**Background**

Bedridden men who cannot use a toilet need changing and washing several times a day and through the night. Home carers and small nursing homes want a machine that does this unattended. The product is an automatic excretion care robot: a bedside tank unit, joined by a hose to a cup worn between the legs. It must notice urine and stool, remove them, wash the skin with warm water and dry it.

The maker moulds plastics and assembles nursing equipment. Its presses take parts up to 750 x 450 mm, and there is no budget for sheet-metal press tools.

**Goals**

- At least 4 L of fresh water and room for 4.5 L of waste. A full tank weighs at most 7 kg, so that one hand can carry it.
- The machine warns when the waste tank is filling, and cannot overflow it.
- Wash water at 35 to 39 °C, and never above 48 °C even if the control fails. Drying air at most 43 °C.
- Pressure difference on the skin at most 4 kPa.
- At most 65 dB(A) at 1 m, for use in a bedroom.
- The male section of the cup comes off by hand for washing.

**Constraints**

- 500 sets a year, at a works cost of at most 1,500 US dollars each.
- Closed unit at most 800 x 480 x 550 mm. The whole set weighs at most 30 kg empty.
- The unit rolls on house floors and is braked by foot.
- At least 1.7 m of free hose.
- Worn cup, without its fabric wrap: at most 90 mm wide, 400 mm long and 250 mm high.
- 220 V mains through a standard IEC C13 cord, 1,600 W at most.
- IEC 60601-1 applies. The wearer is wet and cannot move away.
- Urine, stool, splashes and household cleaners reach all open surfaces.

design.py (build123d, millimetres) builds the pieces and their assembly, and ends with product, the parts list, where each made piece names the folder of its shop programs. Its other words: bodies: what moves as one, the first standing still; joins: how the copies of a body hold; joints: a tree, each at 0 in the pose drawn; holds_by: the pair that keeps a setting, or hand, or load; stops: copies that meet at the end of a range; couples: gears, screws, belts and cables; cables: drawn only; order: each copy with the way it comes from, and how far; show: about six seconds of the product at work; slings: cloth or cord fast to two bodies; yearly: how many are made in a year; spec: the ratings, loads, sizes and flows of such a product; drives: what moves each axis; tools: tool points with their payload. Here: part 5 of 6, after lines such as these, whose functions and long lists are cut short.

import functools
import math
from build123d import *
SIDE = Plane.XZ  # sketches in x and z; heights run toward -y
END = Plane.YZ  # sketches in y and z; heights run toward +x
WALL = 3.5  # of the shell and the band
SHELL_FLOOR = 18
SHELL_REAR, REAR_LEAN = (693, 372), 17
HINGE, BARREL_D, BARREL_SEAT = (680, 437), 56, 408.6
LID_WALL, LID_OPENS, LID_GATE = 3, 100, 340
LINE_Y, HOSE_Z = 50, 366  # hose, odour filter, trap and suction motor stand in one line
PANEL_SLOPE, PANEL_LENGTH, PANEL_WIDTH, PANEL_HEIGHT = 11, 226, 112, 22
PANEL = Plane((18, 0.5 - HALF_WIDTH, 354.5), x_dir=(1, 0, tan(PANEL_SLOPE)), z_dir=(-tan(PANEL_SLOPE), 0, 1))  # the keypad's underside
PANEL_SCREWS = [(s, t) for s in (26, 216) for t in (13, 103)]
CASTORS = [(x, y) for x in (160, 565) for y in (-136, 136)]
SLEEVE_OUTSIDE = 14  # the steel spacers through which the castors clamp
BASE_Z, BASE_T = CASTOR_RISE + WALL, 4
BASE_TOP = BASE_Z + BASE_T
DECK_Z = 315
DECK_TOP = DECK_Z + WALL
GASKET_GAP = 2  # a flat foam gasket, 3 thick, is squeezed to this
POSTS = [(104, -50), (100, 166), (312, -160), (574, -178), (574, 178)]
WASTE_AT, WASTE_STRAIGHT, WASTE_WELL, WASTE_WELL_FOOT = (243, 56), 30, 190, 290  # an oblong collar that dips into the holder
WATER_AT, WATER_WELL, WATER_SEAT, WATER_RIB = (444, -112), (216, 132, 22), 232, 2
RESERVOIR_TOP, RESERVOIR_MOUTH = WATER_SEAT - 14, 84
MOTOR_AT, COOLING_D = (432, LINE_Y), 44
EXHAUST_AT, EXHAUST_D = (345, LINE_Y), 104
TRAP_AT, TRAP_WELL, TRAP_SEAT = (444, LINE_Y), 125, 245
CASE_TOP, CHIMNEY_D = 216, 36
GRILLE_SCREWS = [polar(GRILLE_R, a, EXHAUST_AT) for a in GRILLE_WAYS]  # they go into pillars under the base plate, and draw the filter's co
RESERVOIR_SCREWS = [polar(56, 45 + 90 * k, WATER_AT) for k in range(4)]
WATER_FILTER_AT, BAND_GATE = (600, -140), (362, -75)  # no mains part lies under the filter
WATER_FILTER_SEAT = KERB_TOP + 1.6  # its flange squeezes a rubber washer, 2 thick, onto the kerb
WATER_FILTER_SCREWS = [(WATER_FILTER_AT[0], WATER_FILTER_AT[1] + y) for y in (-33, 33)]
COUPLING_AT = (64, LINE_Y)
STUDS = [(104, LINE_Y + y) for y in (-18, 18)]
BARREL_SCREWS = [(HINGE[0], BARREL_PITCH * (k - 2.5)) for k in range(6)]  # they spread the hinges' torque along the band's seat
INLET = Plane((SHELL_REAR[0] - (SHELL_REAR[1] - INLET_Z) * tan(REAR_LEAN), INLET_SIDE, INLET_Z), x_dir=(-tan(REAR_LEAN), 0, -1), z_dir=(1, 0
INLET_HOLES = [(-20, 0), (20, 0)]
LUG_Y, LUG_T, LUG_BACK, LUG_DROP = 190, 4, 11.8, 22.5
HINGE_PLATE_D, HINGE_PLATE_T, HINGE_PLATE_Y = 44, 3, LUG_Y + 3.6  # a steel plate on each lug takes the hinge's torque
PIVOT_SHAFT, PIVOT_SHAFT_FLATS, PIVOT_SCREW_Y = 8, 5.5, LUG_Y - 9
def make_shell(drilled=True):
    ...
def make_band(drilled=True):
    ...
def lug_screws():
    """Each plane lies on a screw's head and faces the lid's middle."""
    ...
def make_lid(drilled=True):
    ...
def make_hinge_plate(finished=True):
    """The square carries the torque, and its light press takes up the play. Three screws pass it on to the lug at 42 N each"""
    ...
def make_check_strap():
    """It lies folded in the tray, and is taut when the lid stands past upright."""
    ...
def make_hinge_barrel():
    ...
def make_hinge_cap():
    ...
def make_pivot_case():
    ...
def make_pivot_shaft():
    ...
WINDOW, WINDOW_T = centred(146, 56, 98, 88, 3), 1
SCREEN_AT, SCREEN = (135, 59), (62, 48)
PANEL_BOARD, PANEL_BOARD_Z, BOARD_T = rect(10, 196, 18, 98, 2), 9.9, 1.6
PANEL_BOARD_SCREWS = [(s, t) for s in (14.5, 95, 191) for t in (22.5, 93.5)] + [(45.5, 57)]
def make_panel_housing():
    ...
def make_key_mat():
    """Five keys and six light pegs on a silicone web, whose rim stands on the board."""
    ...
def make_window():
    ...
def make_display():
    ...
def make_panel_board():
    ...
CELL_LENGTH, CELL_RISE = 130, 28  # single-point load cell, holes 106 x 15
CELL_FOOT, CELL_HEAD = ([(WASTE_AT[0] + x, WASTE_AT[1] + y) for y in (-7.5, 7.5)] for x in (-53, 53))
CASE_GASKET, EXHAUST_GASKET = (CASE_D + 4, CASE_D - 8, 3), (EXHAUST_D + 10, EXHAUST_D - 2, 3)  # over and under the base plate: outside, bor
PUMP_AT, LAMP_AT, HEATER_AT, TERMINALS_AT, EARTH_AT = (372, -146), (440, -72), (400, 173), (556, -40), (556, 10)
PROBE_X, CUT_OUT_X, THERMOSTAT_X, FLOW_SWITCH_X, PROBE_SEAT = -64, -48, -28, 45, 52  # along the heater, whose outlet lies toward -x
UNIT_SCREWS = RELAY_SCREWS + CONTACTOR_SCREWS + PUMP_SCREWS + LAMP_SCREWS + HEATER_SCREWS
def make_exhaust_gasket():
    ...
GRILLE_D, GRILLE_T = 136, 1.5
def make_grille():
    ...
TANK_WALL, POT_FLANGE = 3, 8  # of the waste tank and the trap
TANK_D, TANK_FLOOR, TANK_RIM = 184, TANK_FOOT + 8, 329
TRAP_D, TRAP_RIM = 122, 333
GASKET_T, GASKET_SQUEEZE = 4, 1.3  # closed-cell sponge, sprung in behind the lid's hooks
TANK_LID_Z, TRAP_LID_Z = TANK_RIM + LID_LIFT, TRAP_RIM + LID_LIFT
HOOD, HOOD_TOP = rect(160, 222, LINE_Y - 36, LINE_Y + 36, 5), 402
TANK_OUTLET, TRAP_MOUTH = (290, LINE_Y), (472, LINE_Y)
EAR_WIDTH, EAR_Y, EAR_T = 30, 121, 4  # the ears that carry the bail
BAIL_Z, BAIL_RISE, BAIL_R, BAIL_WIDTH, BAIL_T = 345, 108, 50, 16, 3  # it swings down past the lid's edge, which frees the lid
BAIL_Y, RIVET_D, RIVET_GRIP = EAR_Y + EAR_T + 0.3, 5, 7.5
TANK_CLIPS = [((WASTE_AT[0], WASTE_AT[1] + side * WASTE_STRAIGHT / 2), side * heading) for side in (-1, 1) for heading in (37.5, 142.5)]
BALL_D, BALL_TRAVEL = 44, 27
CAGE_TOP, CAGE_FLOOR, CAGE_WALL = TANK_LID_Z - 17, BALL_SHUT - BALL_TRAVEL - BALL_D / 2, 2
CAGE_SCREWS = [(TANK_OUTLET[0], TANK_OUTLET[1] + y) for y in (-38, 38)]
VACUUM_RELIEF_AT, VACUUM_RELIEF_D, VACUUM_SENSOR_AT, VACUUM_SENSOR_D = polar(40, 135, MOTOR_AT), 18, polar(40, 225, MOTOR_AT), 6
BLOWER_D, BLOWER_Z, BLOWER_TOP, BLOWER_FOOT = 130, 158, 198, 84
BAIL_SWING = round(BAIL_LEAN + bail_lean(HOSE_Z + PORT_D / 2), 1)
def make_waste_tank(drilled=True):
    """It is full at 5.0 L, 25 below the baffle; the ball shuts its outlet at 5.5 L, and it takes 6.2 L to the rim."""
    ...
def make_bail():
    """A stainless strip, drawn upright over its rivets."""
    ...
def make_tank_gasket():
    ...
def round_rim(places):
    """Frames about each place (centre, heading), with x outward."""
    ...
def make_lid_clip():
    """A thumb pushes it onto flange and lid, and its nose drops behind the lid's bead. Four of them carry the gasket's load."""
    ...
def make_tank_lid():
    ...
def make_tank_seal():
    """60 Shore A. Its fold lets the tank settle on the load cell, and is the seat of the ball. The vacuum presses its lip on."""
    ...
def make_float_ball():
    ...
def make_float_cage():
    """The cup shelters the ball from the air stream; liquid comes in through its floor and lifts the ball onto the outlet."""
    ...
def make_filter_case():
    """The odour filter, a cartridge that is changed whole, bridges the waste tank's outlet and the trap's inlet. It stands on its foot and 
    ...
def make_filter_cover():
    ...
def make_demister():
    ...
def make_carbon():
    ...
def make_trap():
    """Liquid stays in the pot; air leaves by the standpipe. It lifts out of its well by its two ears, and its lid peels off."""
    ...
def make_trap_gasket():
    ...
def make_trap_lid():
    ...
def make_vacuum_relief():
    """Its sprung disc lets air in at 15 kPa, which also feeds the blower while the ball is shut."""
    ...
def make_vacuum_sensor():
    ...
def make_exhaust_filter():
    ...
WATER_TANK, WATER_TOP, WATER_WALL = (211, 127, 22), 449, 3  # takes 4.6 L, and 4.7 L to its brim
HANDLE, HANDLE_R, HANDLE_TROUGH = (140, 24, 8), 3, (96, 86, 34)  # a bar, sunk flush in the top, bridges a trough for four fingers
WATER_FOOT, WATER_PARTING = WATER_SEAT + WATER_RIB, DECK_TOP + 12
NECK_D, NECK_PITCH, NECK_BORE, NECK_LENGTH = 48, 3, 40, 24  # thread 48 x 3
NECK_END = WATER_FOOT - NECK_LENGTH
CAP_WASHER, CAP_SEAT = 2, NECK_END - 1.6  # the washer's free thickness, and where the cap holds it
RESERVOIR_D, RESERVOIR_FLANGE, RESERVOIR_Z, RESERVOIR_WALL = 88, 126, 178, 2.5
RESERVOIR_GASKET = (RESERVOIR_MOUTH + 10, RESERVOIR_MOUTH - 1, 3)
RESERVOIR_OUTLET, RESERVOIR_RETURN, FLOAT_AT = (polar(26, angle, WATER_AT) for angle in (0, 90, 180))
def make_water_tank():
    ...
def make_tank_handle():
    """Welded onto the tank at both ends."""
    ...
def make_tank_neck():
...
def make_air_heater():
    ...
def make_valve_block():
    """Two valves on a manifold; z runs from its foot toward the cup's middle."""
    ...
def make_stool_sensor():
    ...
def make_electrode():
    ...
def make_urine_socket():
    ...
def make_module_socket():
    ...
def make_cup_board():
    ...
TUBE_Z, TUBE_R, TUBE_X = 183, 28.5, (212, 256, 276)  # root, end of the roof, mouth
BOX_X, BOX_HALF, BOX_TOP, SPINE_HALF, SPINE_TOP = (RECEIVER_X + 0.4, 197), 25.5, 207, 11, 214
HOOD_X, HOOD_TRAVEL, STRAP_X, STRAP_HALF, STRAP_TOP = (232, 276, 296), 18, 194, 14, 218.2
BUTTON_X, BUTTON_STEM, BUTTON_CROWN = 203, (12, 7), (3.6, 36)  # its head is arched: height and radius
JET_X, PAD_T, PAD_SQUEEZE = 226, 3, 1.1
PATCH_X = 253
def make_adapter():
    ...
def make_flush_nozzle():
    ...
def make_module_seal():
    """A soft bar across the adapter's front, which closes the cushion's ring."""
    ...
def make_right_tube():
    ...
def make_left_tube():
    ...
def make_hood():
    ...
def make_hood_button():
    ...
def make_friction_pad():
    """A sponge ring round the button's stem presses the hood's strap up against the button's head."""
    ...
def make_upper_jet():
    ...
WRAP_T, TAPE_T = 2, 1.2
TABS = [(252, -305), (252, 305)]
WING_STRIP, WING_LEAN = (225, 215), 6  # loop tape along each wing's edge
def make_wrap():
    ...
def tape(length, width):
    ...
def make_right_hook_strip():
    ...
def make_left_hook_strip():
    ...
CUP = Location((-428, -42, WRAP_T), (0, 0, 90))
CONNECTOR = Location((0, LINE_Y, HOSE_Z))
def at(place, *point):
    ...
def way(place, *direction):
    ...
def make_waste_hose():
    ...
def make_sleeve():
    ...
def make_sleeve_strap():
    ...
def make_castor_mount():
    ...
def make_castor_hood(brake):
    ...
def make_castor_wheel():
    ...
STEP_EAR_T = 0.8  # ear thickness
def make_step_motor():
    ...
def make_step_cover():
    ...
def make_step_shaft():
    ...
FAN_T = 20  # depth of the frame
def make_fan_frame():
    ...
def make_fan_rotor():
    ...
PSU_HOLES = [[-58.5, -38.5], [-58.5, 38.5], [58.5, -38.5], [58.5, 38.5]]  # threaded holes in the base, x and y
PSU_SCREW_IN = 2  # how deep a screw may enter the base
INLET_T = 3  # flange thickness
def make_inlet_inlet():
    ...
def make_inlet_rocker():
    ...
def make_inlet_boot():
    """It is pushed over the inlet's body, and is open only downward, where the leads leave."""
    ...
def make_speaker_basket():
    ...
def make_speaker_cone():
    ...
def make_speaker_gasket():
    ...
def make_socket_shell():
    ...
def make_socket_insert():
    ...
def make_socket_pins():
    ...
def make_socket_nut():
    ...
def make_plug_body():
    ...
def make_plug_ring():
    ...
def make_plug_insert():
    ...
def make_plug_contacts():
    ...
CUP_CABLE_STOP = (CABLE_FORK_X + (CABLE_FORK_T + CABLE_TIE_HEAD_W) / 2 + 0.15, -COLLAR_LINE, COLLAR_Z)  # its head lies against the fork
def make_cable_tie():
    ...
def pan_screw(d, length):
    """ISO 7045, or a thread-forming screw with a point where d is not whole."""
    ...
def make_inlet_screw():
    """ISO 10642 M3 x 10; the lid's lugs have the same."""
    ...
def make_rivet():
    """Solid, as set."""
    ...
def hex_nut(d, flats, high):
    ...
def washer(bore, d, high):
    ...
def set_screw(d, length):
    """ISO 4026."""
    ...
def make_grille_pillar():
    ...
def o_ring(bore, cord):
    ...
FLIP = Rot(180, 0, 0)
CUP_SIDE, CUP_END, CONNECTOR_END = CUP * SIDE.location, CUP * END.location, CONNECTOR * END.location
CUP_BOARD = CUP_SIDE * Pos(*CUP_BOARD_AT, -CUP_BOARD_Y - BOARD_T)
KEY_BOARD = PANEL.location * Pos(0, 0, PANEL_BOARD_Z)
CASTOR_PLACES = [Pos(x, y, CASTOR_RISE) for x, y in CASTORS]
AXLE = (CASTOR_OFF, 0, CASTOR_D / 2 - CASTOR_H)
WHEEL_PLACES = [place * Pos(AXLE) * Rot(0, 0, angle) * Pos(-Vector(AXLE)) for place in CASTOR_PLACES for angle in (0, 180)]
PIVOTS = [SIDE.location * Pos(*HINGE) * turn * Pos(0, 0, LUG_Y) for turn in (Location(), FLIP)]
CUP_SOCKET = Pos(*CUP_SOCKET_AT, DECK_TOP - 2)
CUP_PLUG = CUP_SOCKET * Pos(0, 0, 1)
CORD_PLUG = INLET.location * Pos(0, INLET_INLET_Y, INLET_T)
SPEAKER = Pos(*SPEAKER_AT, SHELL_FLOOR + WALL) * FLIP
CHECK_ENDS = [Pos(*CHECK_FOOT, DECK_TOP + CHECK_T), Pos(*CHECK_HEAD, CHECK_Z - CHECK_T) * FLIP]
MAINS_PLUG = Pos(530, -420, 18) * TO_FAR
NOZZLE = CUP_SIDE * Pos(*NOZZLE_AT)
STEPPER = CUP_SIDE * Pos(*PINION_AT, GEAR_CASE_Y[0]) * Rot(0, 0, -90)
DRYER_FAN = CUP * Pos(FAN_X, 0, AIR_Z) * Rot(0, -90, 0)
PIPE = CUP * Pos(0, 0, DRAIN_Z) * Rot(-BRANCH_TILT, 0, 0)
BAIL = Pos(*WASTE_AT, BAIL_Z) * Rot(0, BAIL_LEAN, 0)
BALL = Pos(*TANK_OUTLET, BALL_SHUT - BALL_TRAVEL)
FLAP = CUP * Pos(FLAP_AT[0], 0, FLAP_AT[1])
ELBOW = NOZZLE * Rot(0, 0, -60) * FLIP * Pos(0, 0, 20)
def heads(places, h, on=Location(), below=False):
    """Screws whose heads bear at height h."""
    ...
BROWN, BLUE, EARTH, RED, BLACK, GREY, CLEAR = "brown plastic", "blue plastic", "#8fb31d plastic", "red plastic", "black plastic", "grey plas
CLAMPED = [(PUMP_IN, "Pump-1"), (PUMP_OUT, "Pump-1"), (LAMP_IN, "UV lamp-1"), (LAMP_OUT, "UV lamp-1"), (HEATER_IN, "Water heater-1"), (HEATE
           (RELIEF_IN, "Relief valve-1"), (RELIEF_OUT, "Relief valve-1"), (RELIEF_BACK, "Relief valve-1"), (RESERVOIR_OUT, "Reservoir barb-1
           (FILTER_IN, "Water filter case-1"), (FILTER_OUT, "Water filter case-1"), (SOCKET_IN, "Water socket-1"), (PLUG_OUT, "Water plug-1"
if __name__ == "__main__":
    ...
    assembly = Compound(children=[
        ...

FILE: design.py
        Pos(*VACUUM_RELIEF_AT, CASE_TOP) * make_vacuum_relief(),  # Vacuum relief-1
        Pos(*VACUUM_SENSOR_AT, CASE_TOP) * make_vacuum_sensor(),  # Vacuum sensor-1
        Location() * make_trap(),  # Trap-1
        Pos(*TRAP_AT, TRAP_RIM - GASKET_SQUEEZE) * make_trap_gasket(),  # Trap gasket-1
        Location() * make_trap_lid(),  # Trap lid-1
        Location() * make_shell(),  # Shell-1
        INLET.location * make_inlet_inlet(),  # Mains inlet-1
        INLET.location * make_inlet_rocker(),  # Mains rocker-1
        *[place * make_inlet_screw() for place in heads(INLET_HOLES, INLET_T + 0.16, INLET.location)],  # Inlet screw
        *[place * hex_nut(3, 5.5, 2.4) for place in heads(INLET_HOLES, -WALL * math.cos(math.radians(REAR_LEAN)), INLET.location, True)],  # Inlet nut
        INLET.location * make_inlet_boot(),  # Inlet boot-1
        CORD_PLUG * make_cord_plug(),  # Cord plug-1
        MAINS_PLUG * make_mains_plug(),  # Mains plug-1
        *[place * make_castor_mount() for place in CASTOR_PLACES[:2]],  # Front castor stem
        *[place * make_castor_hood(brake=False) for place in CASTOR_PLACES[:2]],  # Front castor hood
        *[place * make_castor_wheel() for place in WHEEL_PLACES[:4]],  # Front castor wheel
        *[place * make_castor_mount() for place in CASTOR_PLACES[2:]],  # Castor stem
        *[place * make_castor_hood(brake=True) for place in CASTOR_PLACES[2:]],  # Castor hood
        *[place * make_castor_wheel() for place in WHEEL_PLACES[4:]],  # Castor wheel
        *[place * washer(10.5, SLEEVE_OUTSIDE, WALL) for place in CASTOR_PLACES],  # Castor spacer
        *[place * hex_nut(10, 16, 5) for place in heads(CASTORS, BASE_TOP)],  # Castor nut
        Pos(*EXHAUST_AT) * make_exhaust_filter(),  # Exhaust filter-1
        Pos(*EXHAUST_AT, BASE_Z - EXHAUST_GASKET[2]) * make_exhaust_gasket(),  # Exhaust gasket-1
        Pos(0, 0, SHELL_FLOOR - GRILLE_T) * make_grille(),  # Grille-1
        *[place * make_grille_pillar() for place in heads(GRILLE_SCREWS, BASE_Z, below=True)],  # Grille pillar
        *[place * pan_screw(4, 12) for place in heads(GRILLE_SCREWS, SHELL_FLOOR - GRILLE_T, below=True)],  # Grille screw
        Location() * make_band(),  # Band-1
        *[place * pan_screw(5, 12) for place in heads(POSTS, DECK_TOP)],  # Deck screw
        Location() * make_reservoir(),  # Reservoir-1
        Pos(*WATER_AT, RESERVOIR_TOP + GASKET_GAP - RESERVOIR_GASKET[2]) * make_reservoir_gasket(),  # Reservoir gasket-1
        *[place * pan_screw(4.2, 13) for place in heads(RESERVOIR_SCREWS, RESERVOIR_TOP - RESERVOIR_WALL, below=True)],  # Reservoir screw
        *[Pos(*place, RESERVOIR_Z) * make_reservoir_barb() for place in (RESERVOIR_OUTLET, RESERVOIR_RETURN)],  # Reservoir barb
        Pos(*FLOAT_AT, RESERVOIR_Z + FLOAT_LIFT) * make_float_switch(),  # Float switch-1
        Pos(*FLOAT_AT, RESERVOIR_Z + RESERVOIR_WALL) * washer(8, 14, FLOAT_WASHER),  # Float washer-1
        Pos(*FLOAT_AT, RESERVOIR_Z) * FLIP * hex_nut(8, 13, 4),  # Float nut-1
        Pos(*WATER_FILTER_AT, WATER_FILTER_SEAT) * make_water_filter_case(),  # Water filter case-1
        Pos(*WATER_FILTER_AT, WATER_FILTER_SEAT - 2) * washer(45, 56, 2),  # Water filter washer-1
        Pos(*WATER_FILTER_AT, WATER_FILTER_SEAT) * make_water_filter(),  # Water filter-1
        *[place * pan_screw(4.2, 13) for place in heads(WATER_FILTER_SCREWS, WATER_FILTER_SEAT + 3)],  # Water filter screw
        SPEAKER * make_speaker_basket(),  # Speaker basket-1
        SPEAKER * make_speaker_cone(),  # Speaker cone-1
        SPEAKER * make_speaker_gasket(),  # Speaker gasket-1
        CUP_SOCKET * make_socket_shell(),  # Cup socket-1
        CUP_SOCKET * make_socket_insert(),  # Cup socket insert-1
        CUP_SOCKET * make_socket_pins(),  # Cup socket pins-1
        CUP_SOCKET * make_socket_nut(),  # Cup socket nut-1
        Pos(*COUPLING_AT, DECK_TOP) * make_water_socket(),  # Water socket-1
        Pos(*COUPLING_AT, DECK_Z) * FLIP * hex_nut(14, 19, 4),  # Water socket nut-1
        *[place * make_stud_socket() for place in heads(STUDS, DECK_TOP)],  # Stud socket
        PANEL.location * make_panel_housing(),  # Panel housing-1
        PANEL.location * Pos(0, 0, PANEL_HEIGHT - WINDOW_T) * make_window(),  # Window-1
        PANEL.location * make_key_mat(),  # Key mat-1
        KEY_BOARD * make_panel_board(),  # Panel board-1
        KEY_BOARD * Pos(*SCREEN_AT, BOARD_T) * make_display(),  # Display-1
        *[place * pan_screw(2.9, 9.5) for place in heads(PANEL_BOARD_SCREWS, 0, KEY_BOARD, True)],  # Panel board screw
        *[place * pan_screw(2.9, 13) for place in heads(PANEL_SCREWS, -WALL, PANEL.location, True)],  # Panel screw
        Pos(HINGE[0], 0, HINGE[1]) * make_hinge_barrel(),  # Hinge barrel-1
        *[place * pan_screw(5, 12) for place in heads(BARREL_SCREWS, BARREL_SEAT - WALL, below=True)],  # Barrel screw
        Location() * make_lid(),  # Lid-1
        *[SIDE.location * Pos(*HINGE, h) * make_hinge_plate() for h in (HINGE_PLATE_Y, -HINGE_PLATE_Y - HINGE_PLATE_T)],  # Hinge plate
        *[head.location * make_inlet_screw() for head in lug_screws()],  # Lug screw
        *[place * make_pivot_case() for place in PIVOTS],  # Pivot
        *[place * make_pivot_shaft() for place in PIVOTS],  # Pivot shaft
        *[END.location * Pos(y, HINGE[1], HINGE[0] + PIVOT_SHAFT_FLATS / 2 + 5) * set_screw(4, 5) for y in (-PIVOT_SCREW_Y, PIVOT_SCREW_Y)],  # Pivot screw
        Location() * make_check_strap(),  # Check strap-1
        *[place * washer(4.3, 12, 1) for place in CHECK_ENDS],  # Check washer
        *[place * Pos(0, 0, 1) * pan_screw(4.2, 13) for place in CHECK_ENDS],  # Check screw
        *[place * Pos(0, 0, LUG_T + 1) * make_hinge_cap() for place in PIVOTS],  # Hinge cap
        Pos(*WASTE_AT) * make_waste_tank(),  # Waste tank-1
        Pos(*WASTE_AT, TANK_RIM - GASKET_SQUEEZE) * make_tank_gasket(),  # Tank gasket-1
        Location() * make_tank_lid(),  # Tank lid-1
        *[place * make_lid_clip() for place in round_rim(TANK_CLIPS)],  # Lid clip
        BAIL * make_bail(),  # Bail-1
        *[Pos(*WASTE_AT, BAIL_Z) * SIDE.location * turn * Pos(0, 0, EAR_Y + RIVET_GRIP) * make_rivet() for turn in (Location(), FLIP)],  # Bail rivet
        Pos(*TANK_OUTLET, TANK_LID_Z + TANK_WALL / 2) * make_tank_seal(),  # Tank seal-1
        END.location * Pos(LINE_Y, HOSE_Z, HOOD[0][0] + TANK_WALL / 2) * FLIP * make_tank_seal(),  # Tank seal-2
        BALL * make_float_ball(),  # Float ball-1
        Location() * make_float_cage(),  # Float cage-1
        *[place * pan_screw(4.2, 13) for place in heads(CAGE_SCREWS, CAGE_TOP - CAGE_WALL, below=True)],  # Cage screw
        Location() * make_filter_case(),  # Filter case-1
        Pos(0, LINE_Y) * make_demister(),  # Demister-1
        Pos(0, LINE_Y) * make_carbon(),  # Carbon-1
        Location() * make_filter_cover(),  # Filter cover-1
        Pos(*WATER_AT) * make_water_tank(),  # Water tank-1
        Pos(*WATER_AT, WATER_TOP - HANDLE[2]) * make_tank_handle(),  # Tank handle-1
        Pos(*WATER_AT) * make_tank_neck(),  # Tank neck-1
        Pos(*WATER_AT, CAP_SEAT) * washer(NECK_BORE, NECK_D, CAP_WASHER),  # Cap washer-1
        Pos(*WATER_AT) * make_water_cap(),  # Water cap-1
        CONNECTOR * make_connector_base(),  # Connector base-1
        CONNECTOR * make_connector_top(),  # Connector top-1
        *[place * pan_screw(2.9, 13) for place in heads(CONNECTOR_SCREWS, 4, CONNECTOR)],  # Connector screw
        *[place * make_ball_stud() for place in heads(STUDS, HOSE_Z + LEG_Z)],  # Ball stud
        CONNECTOR * Pos(COUPLING_AT[0], 0) * make_water_plug(),  # Water plug-1
        CONNECTOR_END * make_hose_spigot(),  # Hose spigot-1
        CONNECTOR_END * Pos(0, 0, SPIGOT_GROOVE) * o_ring(24.5, 2),  # Spigot ring-1
        CONNECTOR_END * make_connector_slide(),  # Connector slide-1
        CONNECTOR * Pos(KNOB_X, 0, SLIDE_COLLAR[0] / 2) * make_slide_knob(),  # Slide knob-1
        CUP_PLUG * make_plug_body(),  # Cup plug-1
        CUP_PLUG * make_plug_ring(),  # Cup plug ring-1
        CUP_PLUG * make_plug_insert(),  # Cup plug insert-1
        CUP_PLUG * make_plug_contacts(),  # Cup plug contacts-1
        CONNECTOR * Pos(*CABLE_STOP) * Rot(0, 0, 90) * Rot(0, -42, 0) * make_cable_tie(),  # Cable stop-1
        Location() * make_waste_hose(),  # Waste hose-1
        Location() * make_sleeve(),  # Sleeve-1
        *[place * make_sleeve_strap() for place in (CUP_END * Pos(0, COLLAR_Z, -COLLAR_LENGTH / 2), CONNECTOR_END * Pos(0, 0, CUFF_X + 7))],  # Sleeve strap
        CUP_END * Pos(0, DRAIN_Z, PIPE_X[0] + PIPE_BARB / 2) * make_hose_clamp(),  # Hose clamp-1
        CONNECTOR_END * Pos(0, 0, sum(HOSE_GROOVES) / 2) * make_hose_clamp(),  # Hose clamp-2
        CUP * make_left_housing(),  # Left housing-1
        CUP * make_right_housing(),  # Right housing-1
        *[place * pan_screw(2.9, 13) for place in heads(HOUSING_SCREWS, 2, CUP_SIDE)],  # Housing screw
        CUP * make_vent_mesh(),  # Vent mesh-1
        CUP_END * Pos(0, COLLAR_Z, 0.5 - COLLAR_LENGTH) * make_collar_seal(),  # Collar seal-1
        CUP * Pos(*CUP_CABLE_STOP) * Rot(0, 0, 90) * Rot(0, -42, 0) * make_cable_tie(),  # Cable stop-2
        CUP * make_left_bowl(),  # Left bowl-1
        CUP * make_right_bowl(),  # Right bowl-1
        *[CUP_SIDE * Pos(x, z) * turn * Pos(0, 0, cup_half_width(z) - 2.2) * pan_screw(2.2, 6.5) for turn in (Location(), FLIP) for x, z in BOWL_SCREWS],  # Bowl screw
        CUP * make_sole_plate(),  # Sole plate-1
        CUP * CUSHION.location * make_cushion(),  # Cushion-1
        *[CUP * Pos(x, y) * make_electrode() for x, y in DRAIN_ELECTRODES + FLOOR_ELECTRODES],  # Electrode
        *[CUP_SIDE * Pos(*SENSOR_AT) * turn * Pos(0, 0, SENSOR_SEAT) * make_stool_sensor() for turn in (Location(), FLIP)],  # Stool sensor
        NOZZLE * make_nozzle(),  # Nozzle-1
        *[NOZZLE * Pos(0, 0, z) * o_ring(5.5, 1.5) for z in NOZZLE_GROOVES],  # Nozzle ring
        ELBOW * make_nozzle_elbow(),  # Nozzle elbow-1
        NOZZLE * make_nozzle_gear(),  # Nozzle gear-1
        CUP_SIDE * Pos(*IDLER_AT) * make_idler(),  # Idler-1
        CUP_SIDE * Pos(*PINION_AT) * Rot(0, 0, 90) * make_motor_pinion(),  # Motor pinion-1
        CUP_SIDE * make_gear_case(),  # Gear case-1
        CUP_SIDE * make_gear_cover(),  # Gear cover-1
        *[place * pan_screw(2.9, 19) for place in heads(GEAR_CASE_SCREWS, GEAR_CASE_Y[3], CUP_SIDE)],  # Gear case screw
        STEPPER * make_step_motor(),  # Nozzle motor-1
        STEPPER * make_step_cover(),  # Nozzle motor cover-1

        STEPPER * make_step_shaft(),  # Nozzle motor shaft-1
        *[place * pan_screw(2.9, 6.5) for place in heads(EAR_SCREWS, GEAR_CASE_Y[0] - STEP_EAR_T, CUP_SIDE, True)],  # Motor screw
        PIPE * make_discharge_pipe(),  # Discharge pipe-1
        CUP_END * Pos(0, BREAKER_Z, BREAKER_X) * FLIP * make_vacuum_breaker(),  # Vacuum breaker-1
        FLAP * make_air_flap(),  # Air flap-1
        CUP * Pos(0, 0, AIR_Z) * make_air_duct(),  # Air duct-1
        CUP * Pos(AIR_PROBE_X, 0, AIR_Z + AIR_PROBE_SEAT) * make_air_thermistor(),  # Air thermistor-1
        CUP_END * Pos(0, AIR_Z, FAN_X) * make_heater_spacer(),  # Heater spacer-1
        CUP_END * Pos(0, AIR_Z, DUCT_X) * make_air_heater(),  # Air heater-1
        DRYER_FAN * make_fan_frame(),  # Fan-1
        DRYER_FAN * make_fan_rotor(),  # Fan rotor-1
        *[place * pan_screw(2.9, 38) for place in heads(FAN_SCREWS, FAN_X - FAN_T, CUP_END * Pos(0, AIR_Z), True)],  # Fan screw
        CUP_BOARD * make_cup_board(),  # Cup board-1
        *[place * pan_screw(2.9, 9.5) for place in heads(CUP_BOARD_HOLES, BOARD_T, CUP_BOARD)],  # Cup board screw
        CUP_SIDE * Pos(*VALVE_AT, -VALVE_Y - 2) * make_valve_block(),  # Valve block-1
        *[place * pan_screw(2.9, 9.5) for place in heads(VALVE_SCREWS, -VALVE_Y, CUP_SIDE)],  # Valve screw
        CUP * Pos(*URINE_PORT, BASIN_TOP) * make_urine_socket(),  # Urine socket-1
        CUP * Pos(*WATER_PORT, BASIN_TOP) * make_module_socket(),  # Module socket-1
        CUP * make_adapter(),  # Adapter-1
        CUP * Pos(*FLUSH_AT, BASIN_TOP) * make_flush_nozzle(),  # Flush nozzle-1
        CUP * make_module_seal(),  # Module seal-1
        CUP * make_left_tube(),  # Left tube-1
        CUP * make_right_tube(),  # Right tube-1
        CUP * Pos(JET_X, 0, SPINE_TOP - CUP_WALL) * make_upper_jet(),  # Upper jet-1
        CUP * Pos(BUTTON_X, 0, SPINE_TOP) * make_friction_pad(),  # Friction pad-1
        CUP * make_hood(),  # Hood-1
        CUP * Pos(BUTTON_X, 0) * make_hood_button(),  # Hood button-1
        CUP * Pos(0, 0, -WRAP_T) * make_wrap(),  # Wrap-1
        *[CUP * Pos(x, y) * tape(50, 25) for x, y in TABS],  # Hook tab
        *[CUP * Pos(WING_STRIP[0], side * WING_STRIP[1]) * Rot(0, 0, 90 + side * WING_LEAN) * tape(190, 12) for side in (-1, 1)],  # Loop strip
        CUP * Pos(PATCH_X, 0, STRAP_TOP) * tape(34, 20),  # Loop patch-1
        CUP * make_left_hook_strip(),  # Left hook strip-1
        CUP * make_right_hook_strip(),  # Right hook strip-1
    ])


# ================================================================ the product
WHITE, NAVY, SKY, CREAM, SMOKE = "#f4f4f0 plastic", "#101c60 plastic", "#30b0f0 plastic", "#efe8d2 fabric", "#b9c2c8 plastic"
UP, DOWN, FRONT, REAR, NEAR, AWAY = [0, 0, 1], [0, 0, -1], [-1, 0, 0], [1, 0, 0], [0, -1, 0], [0, 1, 0]


def listed(vector):
    return [round(v, 4) for v in vector]


CUP_RIGHT, CUP_LEFT, CUP_BACK, CUP_AHEAD = (listed(way(CUP, *d)) for d in (NEAR, AWAY, FRONT, REAR))
PANEL_UP, PANEL_DOWN, INLET_OUT = (listed(d) for d in (PANEL.z_dir, -PANEL.z_dir, INLET.z_dir))


def made(material, finish, **more):
    return {"material": material, "finish": finish, **more}


def unit(name, material, finish, grams, *threads, **more):
    return {"bought": name, "material": material, "finish": finish, "grams": grams, **({"threads": list(threads)} if threads else {}), **more}


def thread(male, d, pitch, start, end, at=(0, 0)):
    return {"male": male, "d": d, "pitch": pitch, "from": [*at, start], "to": [*at, end]}


def copies(name, last, first=1):
    return [f"{name}-{k}" for k in range(first, last + 1)]


def put(names, side=None, travel=None, **more):
    return {"put": [names] if isinstance(names, str) else names, **({"from": side, "travel": travel} if side else {}), **more}


def group(name, *steps):
    return {"group": name, "steps": list(steps)}


def hinge(name, on, point, axis, **more):
    return {"name": name, "type": "hinge", "on": on, "moves": name, "at": listed(point), "axis": axis, **more}


MADE = {
    "Shell": made("ABS V0", WHITE), "Band": made("ABS V0", NAVY), "Lid": made("ABS", SKY),
    "Hinge barrel": made("aluminium 6063-T6", "#101c60 paint"), "Hinge cap": made("ABS", NAVY), "Hinge plate": made("stainless steel 304", "stainless steel"),
    "Panel housing": made("ABS V0", BLACK), "Key mat": made("silicone", "#c8ccd2 rubber"), "Window": made("PC", "clear"),
    "Base plate": made("galvanised steel DX51D", "zinc steel"), "Upright": made("galvanised steel DX51D", "zinc steel"), "Post": made("aluminium 6061-T6", "aluminium"),
    "Weighing seat": made("galvanised steel DX51D", "zinc steel"), "Tank holder": made("PP", GREY), "Bail": made("stainless steel 304", "stainless steel"), "Grille": made("stainless steel 304", "stainless steel"),
    "Main board": made("FR4", "green plastic"), "Panel board": made("FR4", "green plastic"), "Cup board": made("FR4", "green plastic"),
    "Motor mount": made("rubber EPDM", "black rubber"), "Motor seal": made("rubber EPDM", "black rubber"), "Motor case": made("ABS V0", GREY), "Case liner": made("foam", "dark grey foam"),
    "Trap": made("PP", SMOKE), "Trap lid": made("PP", SMOKE), "Waste tank": made("PP", SMOKE), "Tank lid": made("PP", WHITE), "Tank gasket": made("foam", "white foam"),
    "Trap gasket": made("foam", "white foam"), "Reservoir gasket": made("foam", "white foam"), "Tank seal": made("silicone", "white rubber"), "Float cage": made("PP", WHITE),
    "Filter case": made("ABS", WHITE), "Filter cover": made("ABS", WHITE), "Water tank": made("HDPE", "#dfe9ee plastic"), "Reservoir": made("PP", WHITE),
    "Tank handle": made("HDPE", "#dfe9ee plastic"), "Case gasket": made("foam", "dark grey foam"), "Exhaust gasket": made("foam", "dark grey foam"), "Collar seal": made("foam", "grey foam"),
    "Connector base": made("ABS", "#2f7fd6 plastic"), "Connector top": made("ABS", "#2f7fd6 plastic"), "Hose spigot": made("acetal (POM)", WHITE), "Connector slide": made("acetal (POM)", WHITE),
    "Left housing": made("ABS V0", WHITE), "Right housing": made("ABS V0", WHITE), "Left bowl": made("ABS", WHITE), "Right bowl": made("ABS", WHITE), "Sole plate": made("ABS", WHITE),
    "Cushion": made("silicone", "#dfe3e6 rubber"), "Electrode": made("stainless steel 316", "stainless steel"), "Nozzle": made("acetal (POM)", WHITE),
    "Nozzle gear": made("acetal (POM)", WHITE), "Idler": made("acetal (POM)", WHITE), "Motor pinion": made("acetal (POM)", WHITE), "Gear case": made("ABS", GREY), "Gear cover": made("ABS", GREY),
    "Discharge pipe": made("ABS", WHITE), "Air duct": made("PBT-GF30 V0", BLACK), "Heater spacer": made("PBT-GF30 V0", BLACK), "Air flap": made("ABS", WHITE),
    "Adapter": made("ABS", WHITE), "Module seal": made("silicone", "#dfe3e6 rubber"),
    "Left tube": made("ABS", WHITE), "Right tube": made("ABS", WHITE), "Hood": made("ABS", WHITE), "Hood button": made("ABS", WHITE), "Friction pad": made("foam", "grey foam"),
    "Wrap": made("fabric", CREAM),
}
STANDARD = {
    "ISO7045 M5x12": ["Post screw", "Cell screw", "Seat screw", "Deck screw", "Barrel screw"], "ISO7045 M4x8": ["Terminal block screw", "Chassis screw", "Relief valve screw", "Upright screw"],
    "ISO7045 M4x10": ["Earth screw", "Case screw"], "ISO7045 M4x12": ["Grille screw"], "ISO7045 M3x5": ["Supply screw"], "ISO7045 M3x6": ["Main board screw"], "ISO10642 M3x10": ["Inlet screw", "Lug screw"],
    "ISO4032 M3": ["Inlet nut"], "ISO4035 M10": ["Castor nut"], "ISO7089 M3": ["Supply washer"], "ISO4026 M4x5": ["Pivot screw"], "ISO4026 M4x8": ["Overload screw"], "ISO4035 M8": ["Float nut"],
    "TAPPING 4.2x13": ["Reservoir screw", "Water filter screw", "Check screw"], "TAPPING 4.2x13 A2": ["Cage screw"],
    "TAPPING 2.9x6.5": ["Motor screw"], "TAPPING 2.9x9.5": ["Holder screw", "Valve screw", "Panel board screw", "Cup board screw"], "TAPPING 2.9x13": ["Panel screw", "Connector screw", "Housing screw"],
    "TAPPING 2.9x19": ["Gear case screw"], "TAPPING 2.9x38": ["Fan screw"], "TAPPING 2.2x6.5 A2": ["Bowl screw"], "ORING 24.5x2": ["Spigot ring"], "ORING 5.5x1.5": ["Nozzle ring"],
}
CASTOR_NAMES = {"Front castor": "twin-wheel castor 50, M10 x 15 with hexagon socket, 40 kg", "Castor": "twin-wheel castor 50, M10 x 15 with hexagon socket, brake, 40 kg"}
STEP_NAME, FAN_NAME = "small geared stepper 12 V, 1:64, can 28 mm, shaft 5 mm", "axial fan 40 x 40 x 20, 12 V 5 W, 22 m3/h, 225 Pa"
SSR_NAME, INLET_NAME = "solid state relay 25 A, 24 to 380 V AC, control 3 to 32 V DC", "IEC appliance inlet with two-pole switch and two fuses, C14, 10 A, screwed"
SPEAKER_NAME, SOCKET_NAME, PLUG_NAME = "small loudspeaker 40 x 5.5, 8 ohm, 1 W", "GX aviation connector, 16 mm panel socket, 8 pins, 125 V, 5 A", "GX aviation plug GX16-8, 8 contacts, 7 mm cable, 200 V, 5 A"
SUCTION_NAME, PUMP_NAME = "bypass vacuum motor for wet air, peripheral discharge, 220 V 560 W, 20 kPa sealed, 35 L/s open, 130 mm, with thermal cut-out", "peristaltic pump with geared motor 12 V 15 W, 1 L/min"
PIVOT_NAME, BLOCK_NAME = "torque hinge insert, square body 14 mm, shaft 8 mm, 2 N m", "shrouded mains terminal block, 2 x 4 ways, 400 V 24 A"
DRAIN_NAME = "snap-in drain port with captive plug, hole 18, 8.5 mm barb"
SUPPLY_NAME, TAPE = "enclosed medical power supply 12 V 150 W, 12.5 A, IEC 60601-1, 2 x MOPP, floating output, 159 x 97 x 30", ("fabric", "white fabric")
BOUGHT = {
    "Load cell": unit("single-point load cell 10 kg, 130 x 30 x 28", "aluminium", "aluminium", 220, *[thread(False, 5, 0.8, 0, CELL_RISE, (x - WASTE_AT[0], y - WASTE_AT[1])) for x, y in CELL_FOOT + CELL_HEAD]),
    "Power supply": unit(SUPPLY_NAME, "aluminium", "aluminium", 480, *[thread(False, 3, 0.5, 0, PSU_SCREW_IN, hole) for hole in PSU_HOLES]), "Supply cover": unit(SUPPLY_NAME, "pc", "clear", 2),
    "Standoff": unit("male-female hexagon standoff M3 x 8 + 6, 5.5 across flats, brass", "brass", "brass", 1.78, thread(True, 3, 0.5, -0.75, -6), thread(False, 3, 0.5, 8, 2)),
    "Grille pillar": unit("male-female hexagon standoff M4 x 40 + 8, 7 across flats, brass", "brass", "brass", 14.43, thread(True, 4, 0.7, -1.05, -8), thread(False, 4, 0.7, 40, 32)),
    "Relay base": unit(SSR_NAME, "aluminium", "aluminium", 20.5), "Relay body": unit(SSR_NAME, "pbt", BLACK, 75), "Relay terminals": unit(SSR_NAME, "brass", "nickel", 7.6),
    "Relay cap": unit("clip-on terminal cover for a solid state relay 60 x 45", "PC", "clear", 4), "Inlet boot": unit("insulating boot for an IEC inlet with switch, 27 x 47", "TPE", "black rubber", 10),
    "Drain elbow": unit("weld-on tank elbow, 8.5 mm barb", "PP", WHITE, 2), "Drain clamp": unit("ear clamp 12 x 5", "stainless steel", "stainless steel", 1),
    "Drain port": unit(DRAIN_NAME, "PP", WHITE, 2.5), "Drain plug": unit(DRAIN_NAME, "silicone", "white rubber", 1.5),
    "Lid clip": unit("spring lid clip 20 x 0.6, grip 8.3", "stainless spring steel 301", "stainless steel", 3.6, flexible=True),
    "Water cut-out": unit("screw-in bimetal cut-out 43 C, opens when hot, M6, 30 V 1 A", "stainless steel", "stainless steel", 6, thread(True, 6, 1, 0, -8)),
    "Reservoir barb": unit("spin-weld fitting, 5 mm barb", "PP", WHITE, 0.4), "Water filter washer": unit("rubber washer 45 x 56 x 2", "rubber EPDM", "black rubber", 1.8),
    "Vent mesh": unit("self-adhesive water-repellent vent mesh 45 x 73", "felt", "white felt", 0.4),
    "Contactor": unit("two-pole power relay 25 A 250 V, 3 mm contact gap, coil 12 V 1.9 W, flange and 6.3 mm tabs", "pbt", BLACK, 90),
    "Relief valve": unit("in-line water relief valve 1.5 bar with return port, 5 mm barbs", "acetal", WHITE, 22), "Tube clamp": unit("ear clamp 7 x 5", "stainless steel", "stainless steel", 0.6),
    "Pump": unit(PUMP_NAME, "steel", GREY, 380), "Pump rotor": unit(PUMP_NAME, "acetal", WHITE, 25),
    "UV lamp": unit("in-line UV water steriliser 12 V 4 W, closed tube", "stainless steel", "stainless steel", 210),
    "Water heater": unit("instant water heater 220 V 1600 W with flow switch, thermostat and thermal fuse", "stainless steel", "stainless steel", 520,
                         *[thread(False, 6, 1, PROBE_SEAT, PROBE_SEAT - 12, (x, 0)) for x in (PROBE_X, CUT_OUT_X)]),
    "Thermistor": unit("insulated NTC probe 10k, M6", "PPS", BLACK, 2, thread(True, 6, 1, 0, -8)), "Toothed washer": unit("toothed lock washer DIN 6798 A M4", "spring steel", "zinc steel", 0.1),
    "Terminal block": unit(BLOCK_NAME, "pa6", GREY, 16), "Terminal bar": unit(BLOCK_NAME, "brass", "brass", 9),
    "Earth lug": unit("ring terminal M4 for 1.5 mm2", "copper", "tin", 1),
    "Suction motor": unit(SUCTION_NAME, "steel", "zinc steel", 950), "Suction rotor": unit(SUCTION_NAME, "steel", "copper", 440),
    "Vacuum relief": unit("sprung vacuum relief valve 15 kPa, snap-in 18 mm", "acetal", WHITE, 9), "Vacuum sensor": unit("vacuum sensor 0 to 40 kPa, 5 V, snap-in 6 mm", "pbt", BLACK, 5),
    "Float ball": unit("hollow float ball 44 mm", "PP", WHITE, 12), "Bail rivet": {"bought": "RIVET 5x7.5", "material": "stainless steel", "finish": "stainless steel"},
    "Lead grommet": unit("rubber sealing grommet for three 2.8 mm wires, hole 12, wall 3", "rubber EPDM", "black rubber", 1), "Port seal": unit("silicone lip grommet 32 x 40 x 3", "silicone", "white rubber", 8),
    "Mains inlet": unit(INLET_NAME, "pa6", BLACK, 28), "Mains rocker": unit(INLET_NAME, "pa6", RED, 1.5),
    "Cord plug": unit("angled IEC C13 connector of a mains cord, 250 V 10 A", "pvc", BLACK, 35), "Mains plug": unit("CEE 7/4 plug of a mains cord, 250 V 16 A", "pvc", BLACK, 45),
    **{f"{kind} {part}": piece for kind, name in CASTOR_NAMES.items() for part, piece in (
        ("stem", unit(name, "zinc steel", "zinc steel", 22.5, thread(True, 10, 1.5, 0, 15))), ("hood", unit(name, "pa6", BLACK, 30.6)), ("wheel", unit(name, "pa6", BLACK, 17.3)))},
    "Exhaust filter": unit("pleated HEPA filter with a felt rim, round, 107 x 40", "felt", "white felt", 52), "Carbon": unit("activated carbon filter block 84 x 56 x 57", "foam", "black foam", 130),
    "Demister": unit("water-repellent demister pad 84 x 56 x 12", "felt", "white felt", 5),
    "Float switch": unit("upright float switch M8, 12 V 0.5 A", "PP", WHITE, 9, thread(True, 8, 1.25, 0, -10)), "Float washer": unit("rubber washer 8 x 14 x 1.5", "rubber EPDM", "black rubber", 0.2),
    "Castor spacer": unit("steel spacer 10.5 x 14 x 3.5", "steel", "zinc steel", 1.9), "Cable stop": unit("cable tie 2.5 x 100, nylon, 80 N", "pa66", "natural white nylon", 0.3, flexible=True),
    "Check strap": unit("polyester webbing strap 20 x 615 with two eyelets", "fabric", "grey fabric", 12), "Check washer": unit("large or penny washer ISO7093 M4, 12 x 1, stainless A2", "stainless steel", "stainless steel", 0.8),
    "Water filter case": unit("in-line water filter housing 46 x 110, 5 mm barbs", "PP", WHITE, 75), "Water filter": unit("water filter cartridge 40 x 110 with knob", "PP", "#2f7fd6 plastic", 70),
    "Tank neck": unit("spin-weld tank neck, thread 48 x 3", "HDPE", "#dfe9ee plastic", 16, thread(True, NECK_D, NECK_PITCH, NECK_END, WATER_FOOT - 6)),
    "Water cap": unit("screw cap 48 x 3 with sprung valve", "PP", "#2f7fd6 plastic", 20, thread(False, NECK_D, NECK_PITCH, NECK_END + 15, CAP_SEAT)),
    "Cap washer": unit("silicone washer 40 x 48 x 2", "silicone", "white rubber", 1.3),
    "Speaker basket": unit(SPEAKER_NAME, "steel", "zinc steel", 10.3), "Speaker cone": unit(SPEAKER_NAME, "PET", BLACK, 0.32, flexible=True), "Speaker gasket": unit(SPEAKER_NAME, "card", BLACK, 0.18),
    "Cup socket": unit(SOCKET_NAME, "zinc alloy, nickel plated", "nickel", 9.6, thread(True, 16, 1, 0, 11.5)), "Cup socket insert": unit(SOCKET_NAME, "phenolic", BLACK, 1.2),
    "Cup socket pins": unit(SOCKET_NAME, "brass, silver plated", "brass", 0.91), "Cup socket nut": unit(SOCKET_NAME, "brass, nickel plated", "nickel", 1.4, thread(False, 16, 1, 2, 4)),
    "Cup plug": unit(PLUG_NAME, "zinc alloy, nickel plated", "nickel", 15.2), "Cup plug ring": unit(PLUG_NAME, "zinc alloy, nickel plated", "nickel", 5.8, thread(False, 16, 1, 3.5, 12.1)),
    "Cup plug insert": unit(PLUG_NAME, "phenolic", BLACK, 1.5), "Cup plug contacts": unit(PLUG_NAME, "brass, silver plated", "brass", 1.18),
    "Water socket": unit("self-sealing coupling, panel socket M14 x 1, 5 mm barb", "acetal", WHITE, 6, thread(True, 14, 1, 0, -22)),
    "Water socket nut": unit("panel nut M14 x 1", "brass", "nickel", 5, thread(False, 14, 1, 0, 4)), "Water plug": unit("self-sealing coupling, elbow plug, 5 mm barb", "ABS", WHITE, 4),
    "Stud socket": unit("snap-in socket for a 7 mm ball stud", "acetal", BLACK, 1), "Ball stud": unit("ball stud 7 mm with tapping thread 4.2", "stainless steel", "stainless steel", 4, thread(True, 4.2, -1.4, 0, 9)),
    "Slide knob": unit("knob 18 mm with stud M4", "PP", WHITE, 4, thread(True, 4, 0.7, 0, -8)),
    "Display": unit("TFT display module 3 inch, SPI, 5 V", "glass", "#16243c plastic", 38),
    "Pivot": unit(PIVOT_NAME, "zinc", "zinc steel", 14), "Pivot shaft": unit(PIVOT_NAME, "steel", "steel", 12),
    "Waste hose": unit("suction hose 25 x 31, smooth bore", "TPU", GREY, 665), "Sleeve": unit("padded fabric hose sleeve 70", "fabric", CREAM, 220),
    "Sleeve strap": unit("hook-and-loop strap 10 x 260", "fabric", CREAM, 2), "Hose clamp": unit("ear clamp 31 x 7", "stainless steel", "stainless steel", 4),
    "Stool sensor": unit("sealed infrared reflex sensor 5 V", "PC", BLACK, 2), "Nozzle elbow": unit("stem elbow 3.9 mm, 3.8 mm barb", "ABS", WHITE, 1),
    "Nozzle motor": unit(STEP_NAME, "zinc steel", "zinc steel", 38), "Nozzle motor cover": unit(STEP_NAME, "abs", BLUE, 1), "Nozzle motor shaft": unit(STEP_NAME, "steel", "steel", 2),
    "Air heater": unit("PTC air heater 12 V 40 W, 34 mm, with thermostat and thermal fuse", "ceramic", "aluminium", 24),
    "Air thermistor": unit("insulated NTC air probe 10k, 3 x 11", "PPS", BLACK, 0.5), "Vacuum breaker": unit("umbrella air inlet valve 26 mm, opens at 0.5 kPa", "ABS", WHITE, 3),
    "Fan": unit(FAN_NAME, "pbt, glass-filled", BLACK, 16.2), "Fan rotor": unit(FAN_NAME, "pbt, glass-filled, on a steel ring magnet", "dark grey plastic", 11.2),
    "Valve block": unit("twin solenoid water valve 12 V 2 x 2.4 W, normally closed", "PPS", BLACK, 55),
    "Urine socket": unit("panel socket 9 mm with O-ring, 7 mm barb", "ABS", WHITE, 3), "Module socket": unit("panel elbow socket 5 mm with O-ring, 3.8 mm barb", "ABS", WHITE, 2),
    "Flush nozzle": unit("flat spray nozzle with 1.5 mm orifice and two barbs", "ABS", WHITE, 1.5), "Upper jet": unit("washer jet 1.2 mm", "ABS", WHITE, 1),
    "Hook tab": unit("hook tape 25 x 50", *TAPE, 0.5), "Loop strip": unit("loop tape 12 x 190", *TAPE, 0.8), "Loop patch": unit("self-adhesive loop tape 20 x 34", *TAPE, 0.3),
    **{f"{side} hook strip": unit(f"self-adhesive hook tape 10 x 130, die-cut, {side.lower()}", *TAPE, 0.5) for side in ("Left", "Right")},
}
CASTOR_COPIES = [[f"{kind} stem-{k}", f"{kind} hood-{k}", *copies(f"{kind} wheel", 2 * k, 2 * k - 1)] for kind in CASTOR_NAMES for k in (1, 2)]
WHEELS = [(castor, f"castor {castor} wheel {k}", CASTOR_COPIES[castor - 1][k + 1]) for castor in range(1, 5) for k in (1, 2)]


def clamps(first, last):
    """Each is slid along its tube onto the barb."""
    return [put(f"Tube clamp-{k}", listed(way(CLAMPED[k - 1][0], 0, 0, 1)), 10) for k in range(first, last + 1)]


BAIL_OFF_LID, BAIL_OFF_FILTER = ({"Bail-1": [-way, 0, 0]} for way in (260, 100))  # the bail is swung out of the way
CHASSIS = group(
    "chassis", put("Base plate-1"), put(copies("Post", 5), UP, 20), put(copies("Post screw", 5), DOWN, 20),
    group("electrics", put("Upright-1"), put(["Power supply-1", "Supply cover-1"], NEAR, 40), put(copies("Supply washer", 4), AWAY, 10), put(copies("Supply screw", 4), AWAY, 10), put(copies("Standoff", 4), NEAR, 20),
          put("Main board-1", NEAR, 20), put(copies("Main board screw", 4), NEAR, 15)),
    put("@electrics", UP, 260), put(copies("Upright screw", 3), UP, 20),
    *[put([f"Relay {part}-{k}" for part in ("base", "body", "terminals")], UP, 260) for k in (1, 2)],
    put("Contactor-1", UP, 260), put(["Pump-1", "Pump rotor-1"], UP, 260), put("UV lamp-1", UP, 260), put("Water heater-1", UP, 260),
    put("Relief valve-1", UP, 260), put(copies("Relief valve screw", 2), UP, 20), *clamps(1, 9),
    put(["Terminal block-1", *copies("Terminal bar", 2)], UP, 260), put(copies("Terminal block screw", 2), UP, 30),
    *[put(lug, UP, 20) for lug in copies("Earth lug", 4)], put("Toothed washer-1", UP, 20), put([*copies("Chassis screw", len(UNIT_SCREWS)), "Earth screw-1"], UP, 20), put(["Thermistor-1", "Water cut-out-1"], UP, 20),
    put(copies("Relay cap", 2), UP, 10), put("Exhaust gasket-1", DOWN, 10), put(copies("Grille pillar", 4), DOWN, 15), put("Case gasket-1", UP, 10), put("Motor mount-1", UP, 30), put(["Suction motor-1", "Suction rotor-1"], UP, 240),
    group("silencer", put("Motor case-1"), put("Motor seal-1", DOWN, 160), put("Case liner-1", DOWN, 100), put("Lead grommet-1", REAR, 15), put("Port seal-1", UP, 15), put("Vacuum relief-1", UP, 15), put("Vacuum sensor-1", UP, 15)),
    put("@silencer", UP, 260), put(copies("Case screw", 4), UP, 20),
    group("scale", put("Load cell-1"), put("Weighing seat-1", UP, 20), put(copies("Seat screw", 2), UP, 20), put("Tank holder-1", UP, 20), put(copies("Holder screw", 4), DOWN, 30),
          put("Drain elbow-1", DOWN, 10), put("Drain clamp-1", AWAY, 10)),
    put("@scale", UP, 260), put(copies("Cell screw", 2), DOWN, 20), put("Overload screw-1", DOWN, 20))
DECK = group(
    "deck", put("Band-1"), put("Reservoir gasket-1", DOWN, 20),
    group("reservoir", put("Reservoir-1"), put(copies("Reservoir barb", 2), DOWN, 10), put("Float washer-1", UP, 50), put("Float switch-1", UP, 60), put("Float nut-1", DOWN, 15)),
    put("@reservoir", DOWN, 30), put(copies("Reservoir screw", 4), DOWN, 20),
    group("water filter", put("Water filter case-1"), put("Water filter washer-1", DOWN, 130)), put("@water filter", UP, 260), put(copies("Water filter screw", 2), UP, 20), put("Water filter-1", UP, 260),
    put(["Cup socket-1", "Cup socket insert-1", "Cup socket pins-1"], DOWN, 30), put("Cup socket nut-1", UP, 20),
    put("Water socket-1", UP, 50), put("Water socket nut-1", DOWN, 40), *clamps(10, 14), put(copies("Stud socket", 2), UP, 20),
    group("keys", put("Panel board-1"), put("Display-1", PANEL_UP, 20)),
    group("keypad", put("Panel housing-1"), put("Window-1", PANEL_UP, 10), put("Key mat-1", PANEL_DOWN, 30), put("@keys", PANEL_DOWN, 30), put(copies("Panel board screw", 7), PANEL_DOWN, 20)),
    put("@keypad", PANEL_UP, 60), put(copies("Panel screw", 4), PANEL_DOWN, 20), put("Hinge barrel-1", UP, 60), put(copies("Barrel screw", len(BARREL_SCREWS)), DOWN, 20))
BOWL = group(
    "bowl", put("Left bowl-1"), put(copies("Electrode", 2), CUP_RIGHT, 15), put("Air flap-1", CUP_RIGHT, 30), put("Vacuum breaker-1", CUP_RIGHT, 30),
    group("nozzle", put("Nozzle-1"), put("Nozzle ring-1", CUP_LEFT, 15), put("Nozzle ring-2", CUP_RIGHT, 25)), put("@nozzle", CUP_RIGHT, 40),
    put("Right bowl-1", CUP_RIGHT, 50), put(copies("Electrode", 6, 3), UP, 120), put("Nozzle elbow-1", CUP_LEFT, 30), put("Stool sensor-1", CUP_RIGHT, 20), put("Stool sensor-2", CUP_LEFT, 20), put("Discharge pipe-1", CUP_BACK, 30),
    group("nozzle drive", put("Gear case-1"), put(["Nozzle motor-1", "Nozzle motor cover-1", "Nozzle motor shaft-1"], CUP_LEFT, 20), put(copies("Motor screw", 2), CUP_LEFT, 30), put("Motor pinion-1", CUP_RIGHT, 15)),
    put("@nozzle drive", CUP_RIGHT, 60), put("Nozzle gear-1", CUP_RIGHT, 30), put("Idler-1", CUP_RIGHT, 30), put("Gear cover-1", CUP_RIGHT, 20), put(copies("Gear case screw", 2), CUP_RIGHT, 30),
    group("dryer", put("Air duct-1"), put("Air thermistor-1", UP, 20), put("Air heater-1", CUP_BACK, 25), put("Heater spacer-1", CUP_BACK, 20), put(["Fan-1", "Fan rotor-1"], CUP_BACK, 20),
          put(copies("Fan screw", 2), CUP_BACK, 45)), put("@dryer", CUP_BACK, 50))
MODULE_STEPS = group(
    "module", put("Adapter-1"), put("Flush nozzle-1", DOWN, 50), put("Module seal-1", CUP_AHEAD, 15),
    group("tube", put("Left tube-1"), put("Upper jet-1", CUP_RIGHT, 20), put("Right tube-1", CUP_RIGHT, 40), put("Friction pad-1", UP, 10), put("Hood-1", UP, 50), put("Hood button-1", UP, 20),
          put("Loop patch-1", UP, 10)),
    put("@tube", UP, 30))
HOSE_SET = group(
    "hose set", put("Waste hose-1"), put("Collar seal-1", along="Waste hose-1"), put("Hose clamp-1", CUP_AHEAD, 25), put("Hose clamp-2", REAR, 25), BOWL, put("@bowl", CUP_AHEAD, 60),
    group("left half", put("Left housing-1"), put("Urine socket-1", DOWN, 25), put("Cup board-1", CUP_RIGHT, 40), put(copies("Cup board screw", 4), CUP_RIGHT, 20),
          put("Valve block-1", CUP_RIGHT, 40), put(copies("Valve screw", 2), CUP_RIGHT, 40), *clamps(16, 16), put("Vent mesh-1", CUP_RIGHT, 30)),
    put("@left half", CUP_LEFT, 80), put(copies("Bowl screw", 6, 4), CUP_LEFT, 20), put("Cable stop-2", in_place="tied"),
    group("right half", put("Right housing-1"), put("Module socket-1", DOWN, 25)), put("@right half", CUP_RIGHT, 60), put(copies("Housing screw", 5) + copies("Bowl screw", 3), CUP_RIGHT, 50),
    put("Left hook strip-1", CUP_LEFT, 15), put("Right hook strip-1", CUP_RIGHT, 15), put("Sole plate-1", DOWN, 10), put("Cushion-1", listed(way(CUP, *CUSHION.z_dir)), 120), MODULE_STEPS, put("@module", UP, 80),
    put("Hose spigot-1", REAR, 40), put("Spigot ring-1", REAR, 20), put("Connector slide-1", REAR, 40), put("Cable stop-1", in_place="tied"),
    group("water plug", put("Water plug-1"), *clamps(15, 15)),
    group("connector base", put("Connector base-1"), put("@water plug", UP, 70), put(copies("Ball stud", 2), DOWN, 20)), put("@connector base", DOWN, 60),
    put("Connector top-1", UP, 50), put(copies("Connector screw", 4), UP, 40), put("Slide knob-1", UP, 20),
    put("Sleeve-1", in_place="wound"),  # it is laid round the bundle and closed along a hook-and-loop seam
    put(copies("Sleeve strap", 2), in_place="wound"))

product = {
    "name": "Carebidet automatic excretion care robot",
    "yearly": 500,
    "pieces": {**{name: {"folder": name.lower().replace(" ", "_"), **piece} for name, piece in MADE.items()},
               **{name: {"bought": size} for size, names in STANDARD.items() for name in names}, **BOUGHT},
    "bodies": {
        "frame": ["Base plate-1"],
        "nozzle": ["Nozzle-1", "Nozzle gear-1", *copies("Nozzle ring", 2)], "idler": ["Idler-1"], "nozzle motor": ["Nozzle motor shaft-1", "Motor pinion-1"],
        "dryer": ["Fan rotor-1"], "suction": ["Suction rotor-1"], "pump": ["Pump rotor-1"],
        "lid": ["Lid-1", *copies("Hinge plate", 2), *copies("Lug screw", 6), *copies("Pivot", 2), *copies("Hinge cap", 2), "Check washer-2", "Check screw-2"], "connector": ["Connector slide-1", "Slide knob-1"], "hood": ["Hood-1", "Loop patch-1"],
        "bail": ["Bail-1"], "float": ["Float ball-1"], "air flap": ["Air flap-1"],
        **{f"castor {k}": [parts[1]] for k, parts in enumerate(CASTOR_COPIES, 1)}, **{name: [wheel] for _, name, wheel in WHEELS},
    },
    "joins": [  # set screws and machine screws go in with threadlocker, and each castor has a jam nut
        ["Motor mount-1", "Base plate-1", "press"], ["Suction motor-1", "Motor mount-1", "press"], ["Motor seal-1", "Suction motor-1", "press"], ["Case liner-1", "Motor case-1", "glue"],
        ["Motor seal-1", "Motor case-1", "glue"], ["Case gasket-1", "Base plate-1", "glue"], ["Exhaust gasket-1", "Base plate-1", "glue"],
        *[[f"Relay cap-{k}", f"Relay body-{k}", "press"] for k in (1, 2)], ["Inlet boot-1", "Mains inlet-1", "press"],
        ["Drain elbow-1", "Tank holder-1", "weld"], ["Drain port-1", "Shell-1", "snap"], ["Drain clamp-1", "Drain elbow-1", "crimp"], ["Drain clamp-2", "Drain port-1", "crimp"],
        *[[fitting, "Reservoir-1", "weld"] for fitting in copies("Reservoir barb", 2)],
        *[[piece, "Motor case-1", "snap"] for piece in ("Lead grommet-1", "Port seal-1", "Vacuum relief-1", "Vacuum sensor-1")], *[[seal, "Tank lid-1", "snap"] for seal in copies("Tank seal", 2)],
        ["Port seal-2", "Trap lid-1", "snap"], ["Trap lid-1", "Trap-1", "snap"], ["Trap gasket-1", "Trap lid-1", "press"], ["Trap-1", "Port seal-1", "press"],
        ["Reservoir gasket-1", "Band-1", "glue"], ["Exhaust filter-1", "Shell-1", "press"], ["Cup socket insert-1", "Cup socket-1", "press"],
        ["Cord plug-1", "Mains inlet-1", "press"],  # its contacts grip the pins, and a hand pulls it out
        ["Water filter-1", "Water filter case-1", "press"],  # it sits on an O-ring, and pulls out by its knob
        ["Speaker gasket-1", "Shell-1", "glue"], *[[socket, "Band-1", "snap"] for socket in copies("Stud socket", 2)],
        ["Window-1", "Panel housing-1", "glue"], ["Display-1", "Panel board-1", "solder"],
        *[join for k in (1, 2) for join in ([f"Pivot-{k}", f"Hinge plate-{k}", "press"], [f"Hinge cap-{k}", f"Pivot-{k}", "glue"])],
        ["Waste tank-1", "Tank holder-1", "rests"], ["Tank lid-1", "Waste tank-1", "snap"], ["Tank gasket-1", "Tank lid-1", "press"], *[[clip, "Tank lid-1", "snap"] for clip in copies("Lid clip", 4)],
        ["Filter cover-1", "Filter case-1", "weld"], ["Filter case-1", "Port seal-2", "press"], ["Filter case-1", "Tank seal-1", "press"],
        ["Water tank-1", "Band-1", "rests"], ["Tank neck-1", "Water tank-1", "weld"], ["Tank handle-1", "Water tank-1", "weld"],
        *[[f"Ball stud-{k}", f"Stud socket-{k}", "snap"] for k in (1, 2)],
        ["Water plug-1", "Connector base-1", "glue"], *[[f"Tube clamp-{k}", piece, "crimp"] for k, (_, piece) in enumerate(CLAMPED, 1)],
        ["Waste hose-1", "Hose spigot-1", "clamp"], ["Waste hose-1", "Discharge pipe-1", "clamp"], *[[clamp, "Waste hose-1", "crimp"] for clamp in copies("Hose clamp", 2)],
        ["Sleeve-1", "Left housing-1", "clamp"], ["Sleeve-1", "Connector base-1", "clamp"], *[[strap, "Sleeve-1", "tie"] for strap in copies("Sleeve strap", 2)],
        ["Right bowl-1", "Left bowl-1", "weld"], ["Sole plate-1", "Left bowl-1", "glue"], ["Discharge pipe-1", "Left bowl-1", "glue"], ["Air duct-1", "Left bowl-1", "glue"],
        ["Vacuum breaker-1", "Left bowl-1", "glue"], ["Air thermistor-1", "Air duct-1", "glue"],
        # silicone sealant, which is cut for service, closes the dry room: in the housing's step, and along the bowl's flange and back
        ["Right housing-1", "Left housing-1", "glue"], *[[f"{side} housing-1", f"{side} bowl-1", "glue"] for side in ("Left", "Right")],
        ["Vent mesh-1", "Left housing-1", "glue"], ["Collar seal-1", "Waste hose-1", "press"],
        *[["Cushion-1", f"{side} bowl-1", "snap"] for side in ("Left", "Right")],  # it peels off the lip's bead for washing
        ["Stool sensor-1", "Right bowl-1", "glue"], ["Stool sensor-2", "Left bowl-1", "glue"], ["Nozzle elbow-1", "Left bowl-1", "glue"], *[[f"Electrode-{k}", "Right bowl-1" if k in (3, 4) else "Left bowl-1", "glue"] for k in range(1, 7)],
        ["Nozzle gear-1", "Nozzle-1", "press"], ["Motor pinion-1", "Nozzle motor shaft-1", "press"],
        ["Urine socket-1", "Left housing-1", "glue"], ["Module socket-1", "Right housing-1", "glue"],
        ["Adapter-1", "Urine socket-1", "press"], ["Adapter-1", "Module socket-1", "press"],  # the sockets' O-rings grip its spigots, and a hand pulls the module off
        ["Flush nozzle-1", "Adapter-1", "glue"], ["Module seal-1", "Adapter-1", "snap"], ["Right tube-1", "Left tube-1", "weld"], ["Left tube-1", "Adapter-1", "glue"],
        ["Upper jet-1", "Left tube-1", "glue"], ["Friction pad-1", "Left tube-1", "glue"], ["Hood button-1", "Left tube-1", "glue"],
        ["Loop patch-1", "Hood-1", "glue"], *[[f"{side} hook strip-1", f"{side} housing-1", "glue"] for side in ("Left", "Right")],
        ["Sole plate-1", "Wrap-1", "rests"],  # in use the wrap's wings are closed onto the hook strips and the hood's patch
        *[[piece, "Wrap-1", "sew"] for piece in copies("Hook tab", 2) + copies("Loop strip", 2)],
    ],
    "joints": [
        hinge("nozzle", "frame", NOZZLE.position, CUP_RIGHT, range=NOZZLE_RANGE),
        hinge("idler", "frame", at(CUP_SIDE, *IDLER_AT, IDLER_Y[0]), CUP_RIGHT), hinge("nozzle motor", "frame", STEPPER.position, CUP_RIGHT),
        hinge("dryer", "frame", DRYER_FAN.position, CUP_AHEAD), hinge("suction", "frame", (*MOTOR_AT, BLOWER_Z), UP), hinge("pump", "frame", (*PUMP_AT, BASE_TOP + PUMP_AXIS), REAR),
        hinge("lid", "frame", (HINGE[0], 0, HINGE[1]), AWAY, range=[0, LID_OPENS], holds_by=["Pivot-1", "Pivot shaft-1"]),
        {"name": "connector", "type": "slide", "on": "frame", "moves": "connector", "at": listed(at(CONNECTOR, KNOB_X, 0, 0)), "axis": REAR, "range": [-SLIDE_TRAVEL, 0], "holds_by": ["Spigot ring-1", "Connector slide-1"]},
        {"name": "hood", "type": "slide", "on": "frame", "moves": "hood", "at": listed(at(CUP, BUTTON_X, 0, TUBE_Z)), "axis": CUP_AHEAD, "range": [-HOOD_TRAVEL, 0], "holds_by": ["Friction pad-1", "Hood-1"]},
        hinge("bail", "frame", BAIL.position, AWAY, range=[-BAIL_SWING, 0], holds_by="hand", after={"lid": 90}), hinge("air flap", "frame", FLAP.position, CUP_RIGHT, range=[0, FLAP_OPENS], holds_by="load"),
        {"name": "float", "type": "slide", "on": "frame", "moves": "float", "at": listed(BALL.position), "axis": UP, "range": [0, BALL_TRAVEL], "holds_by": "load"},
        *[hinge(f"castor {k}", "frame", place.position, UP) for k, place in enumerate(CASTOR_PLACES, 1)],
        *[hinge(name, f"castor {castor}", at(CASTOR_PLACES[castor - 1], *AXLE), AWAY) for castor, name, _ in WHEELS],
    ],
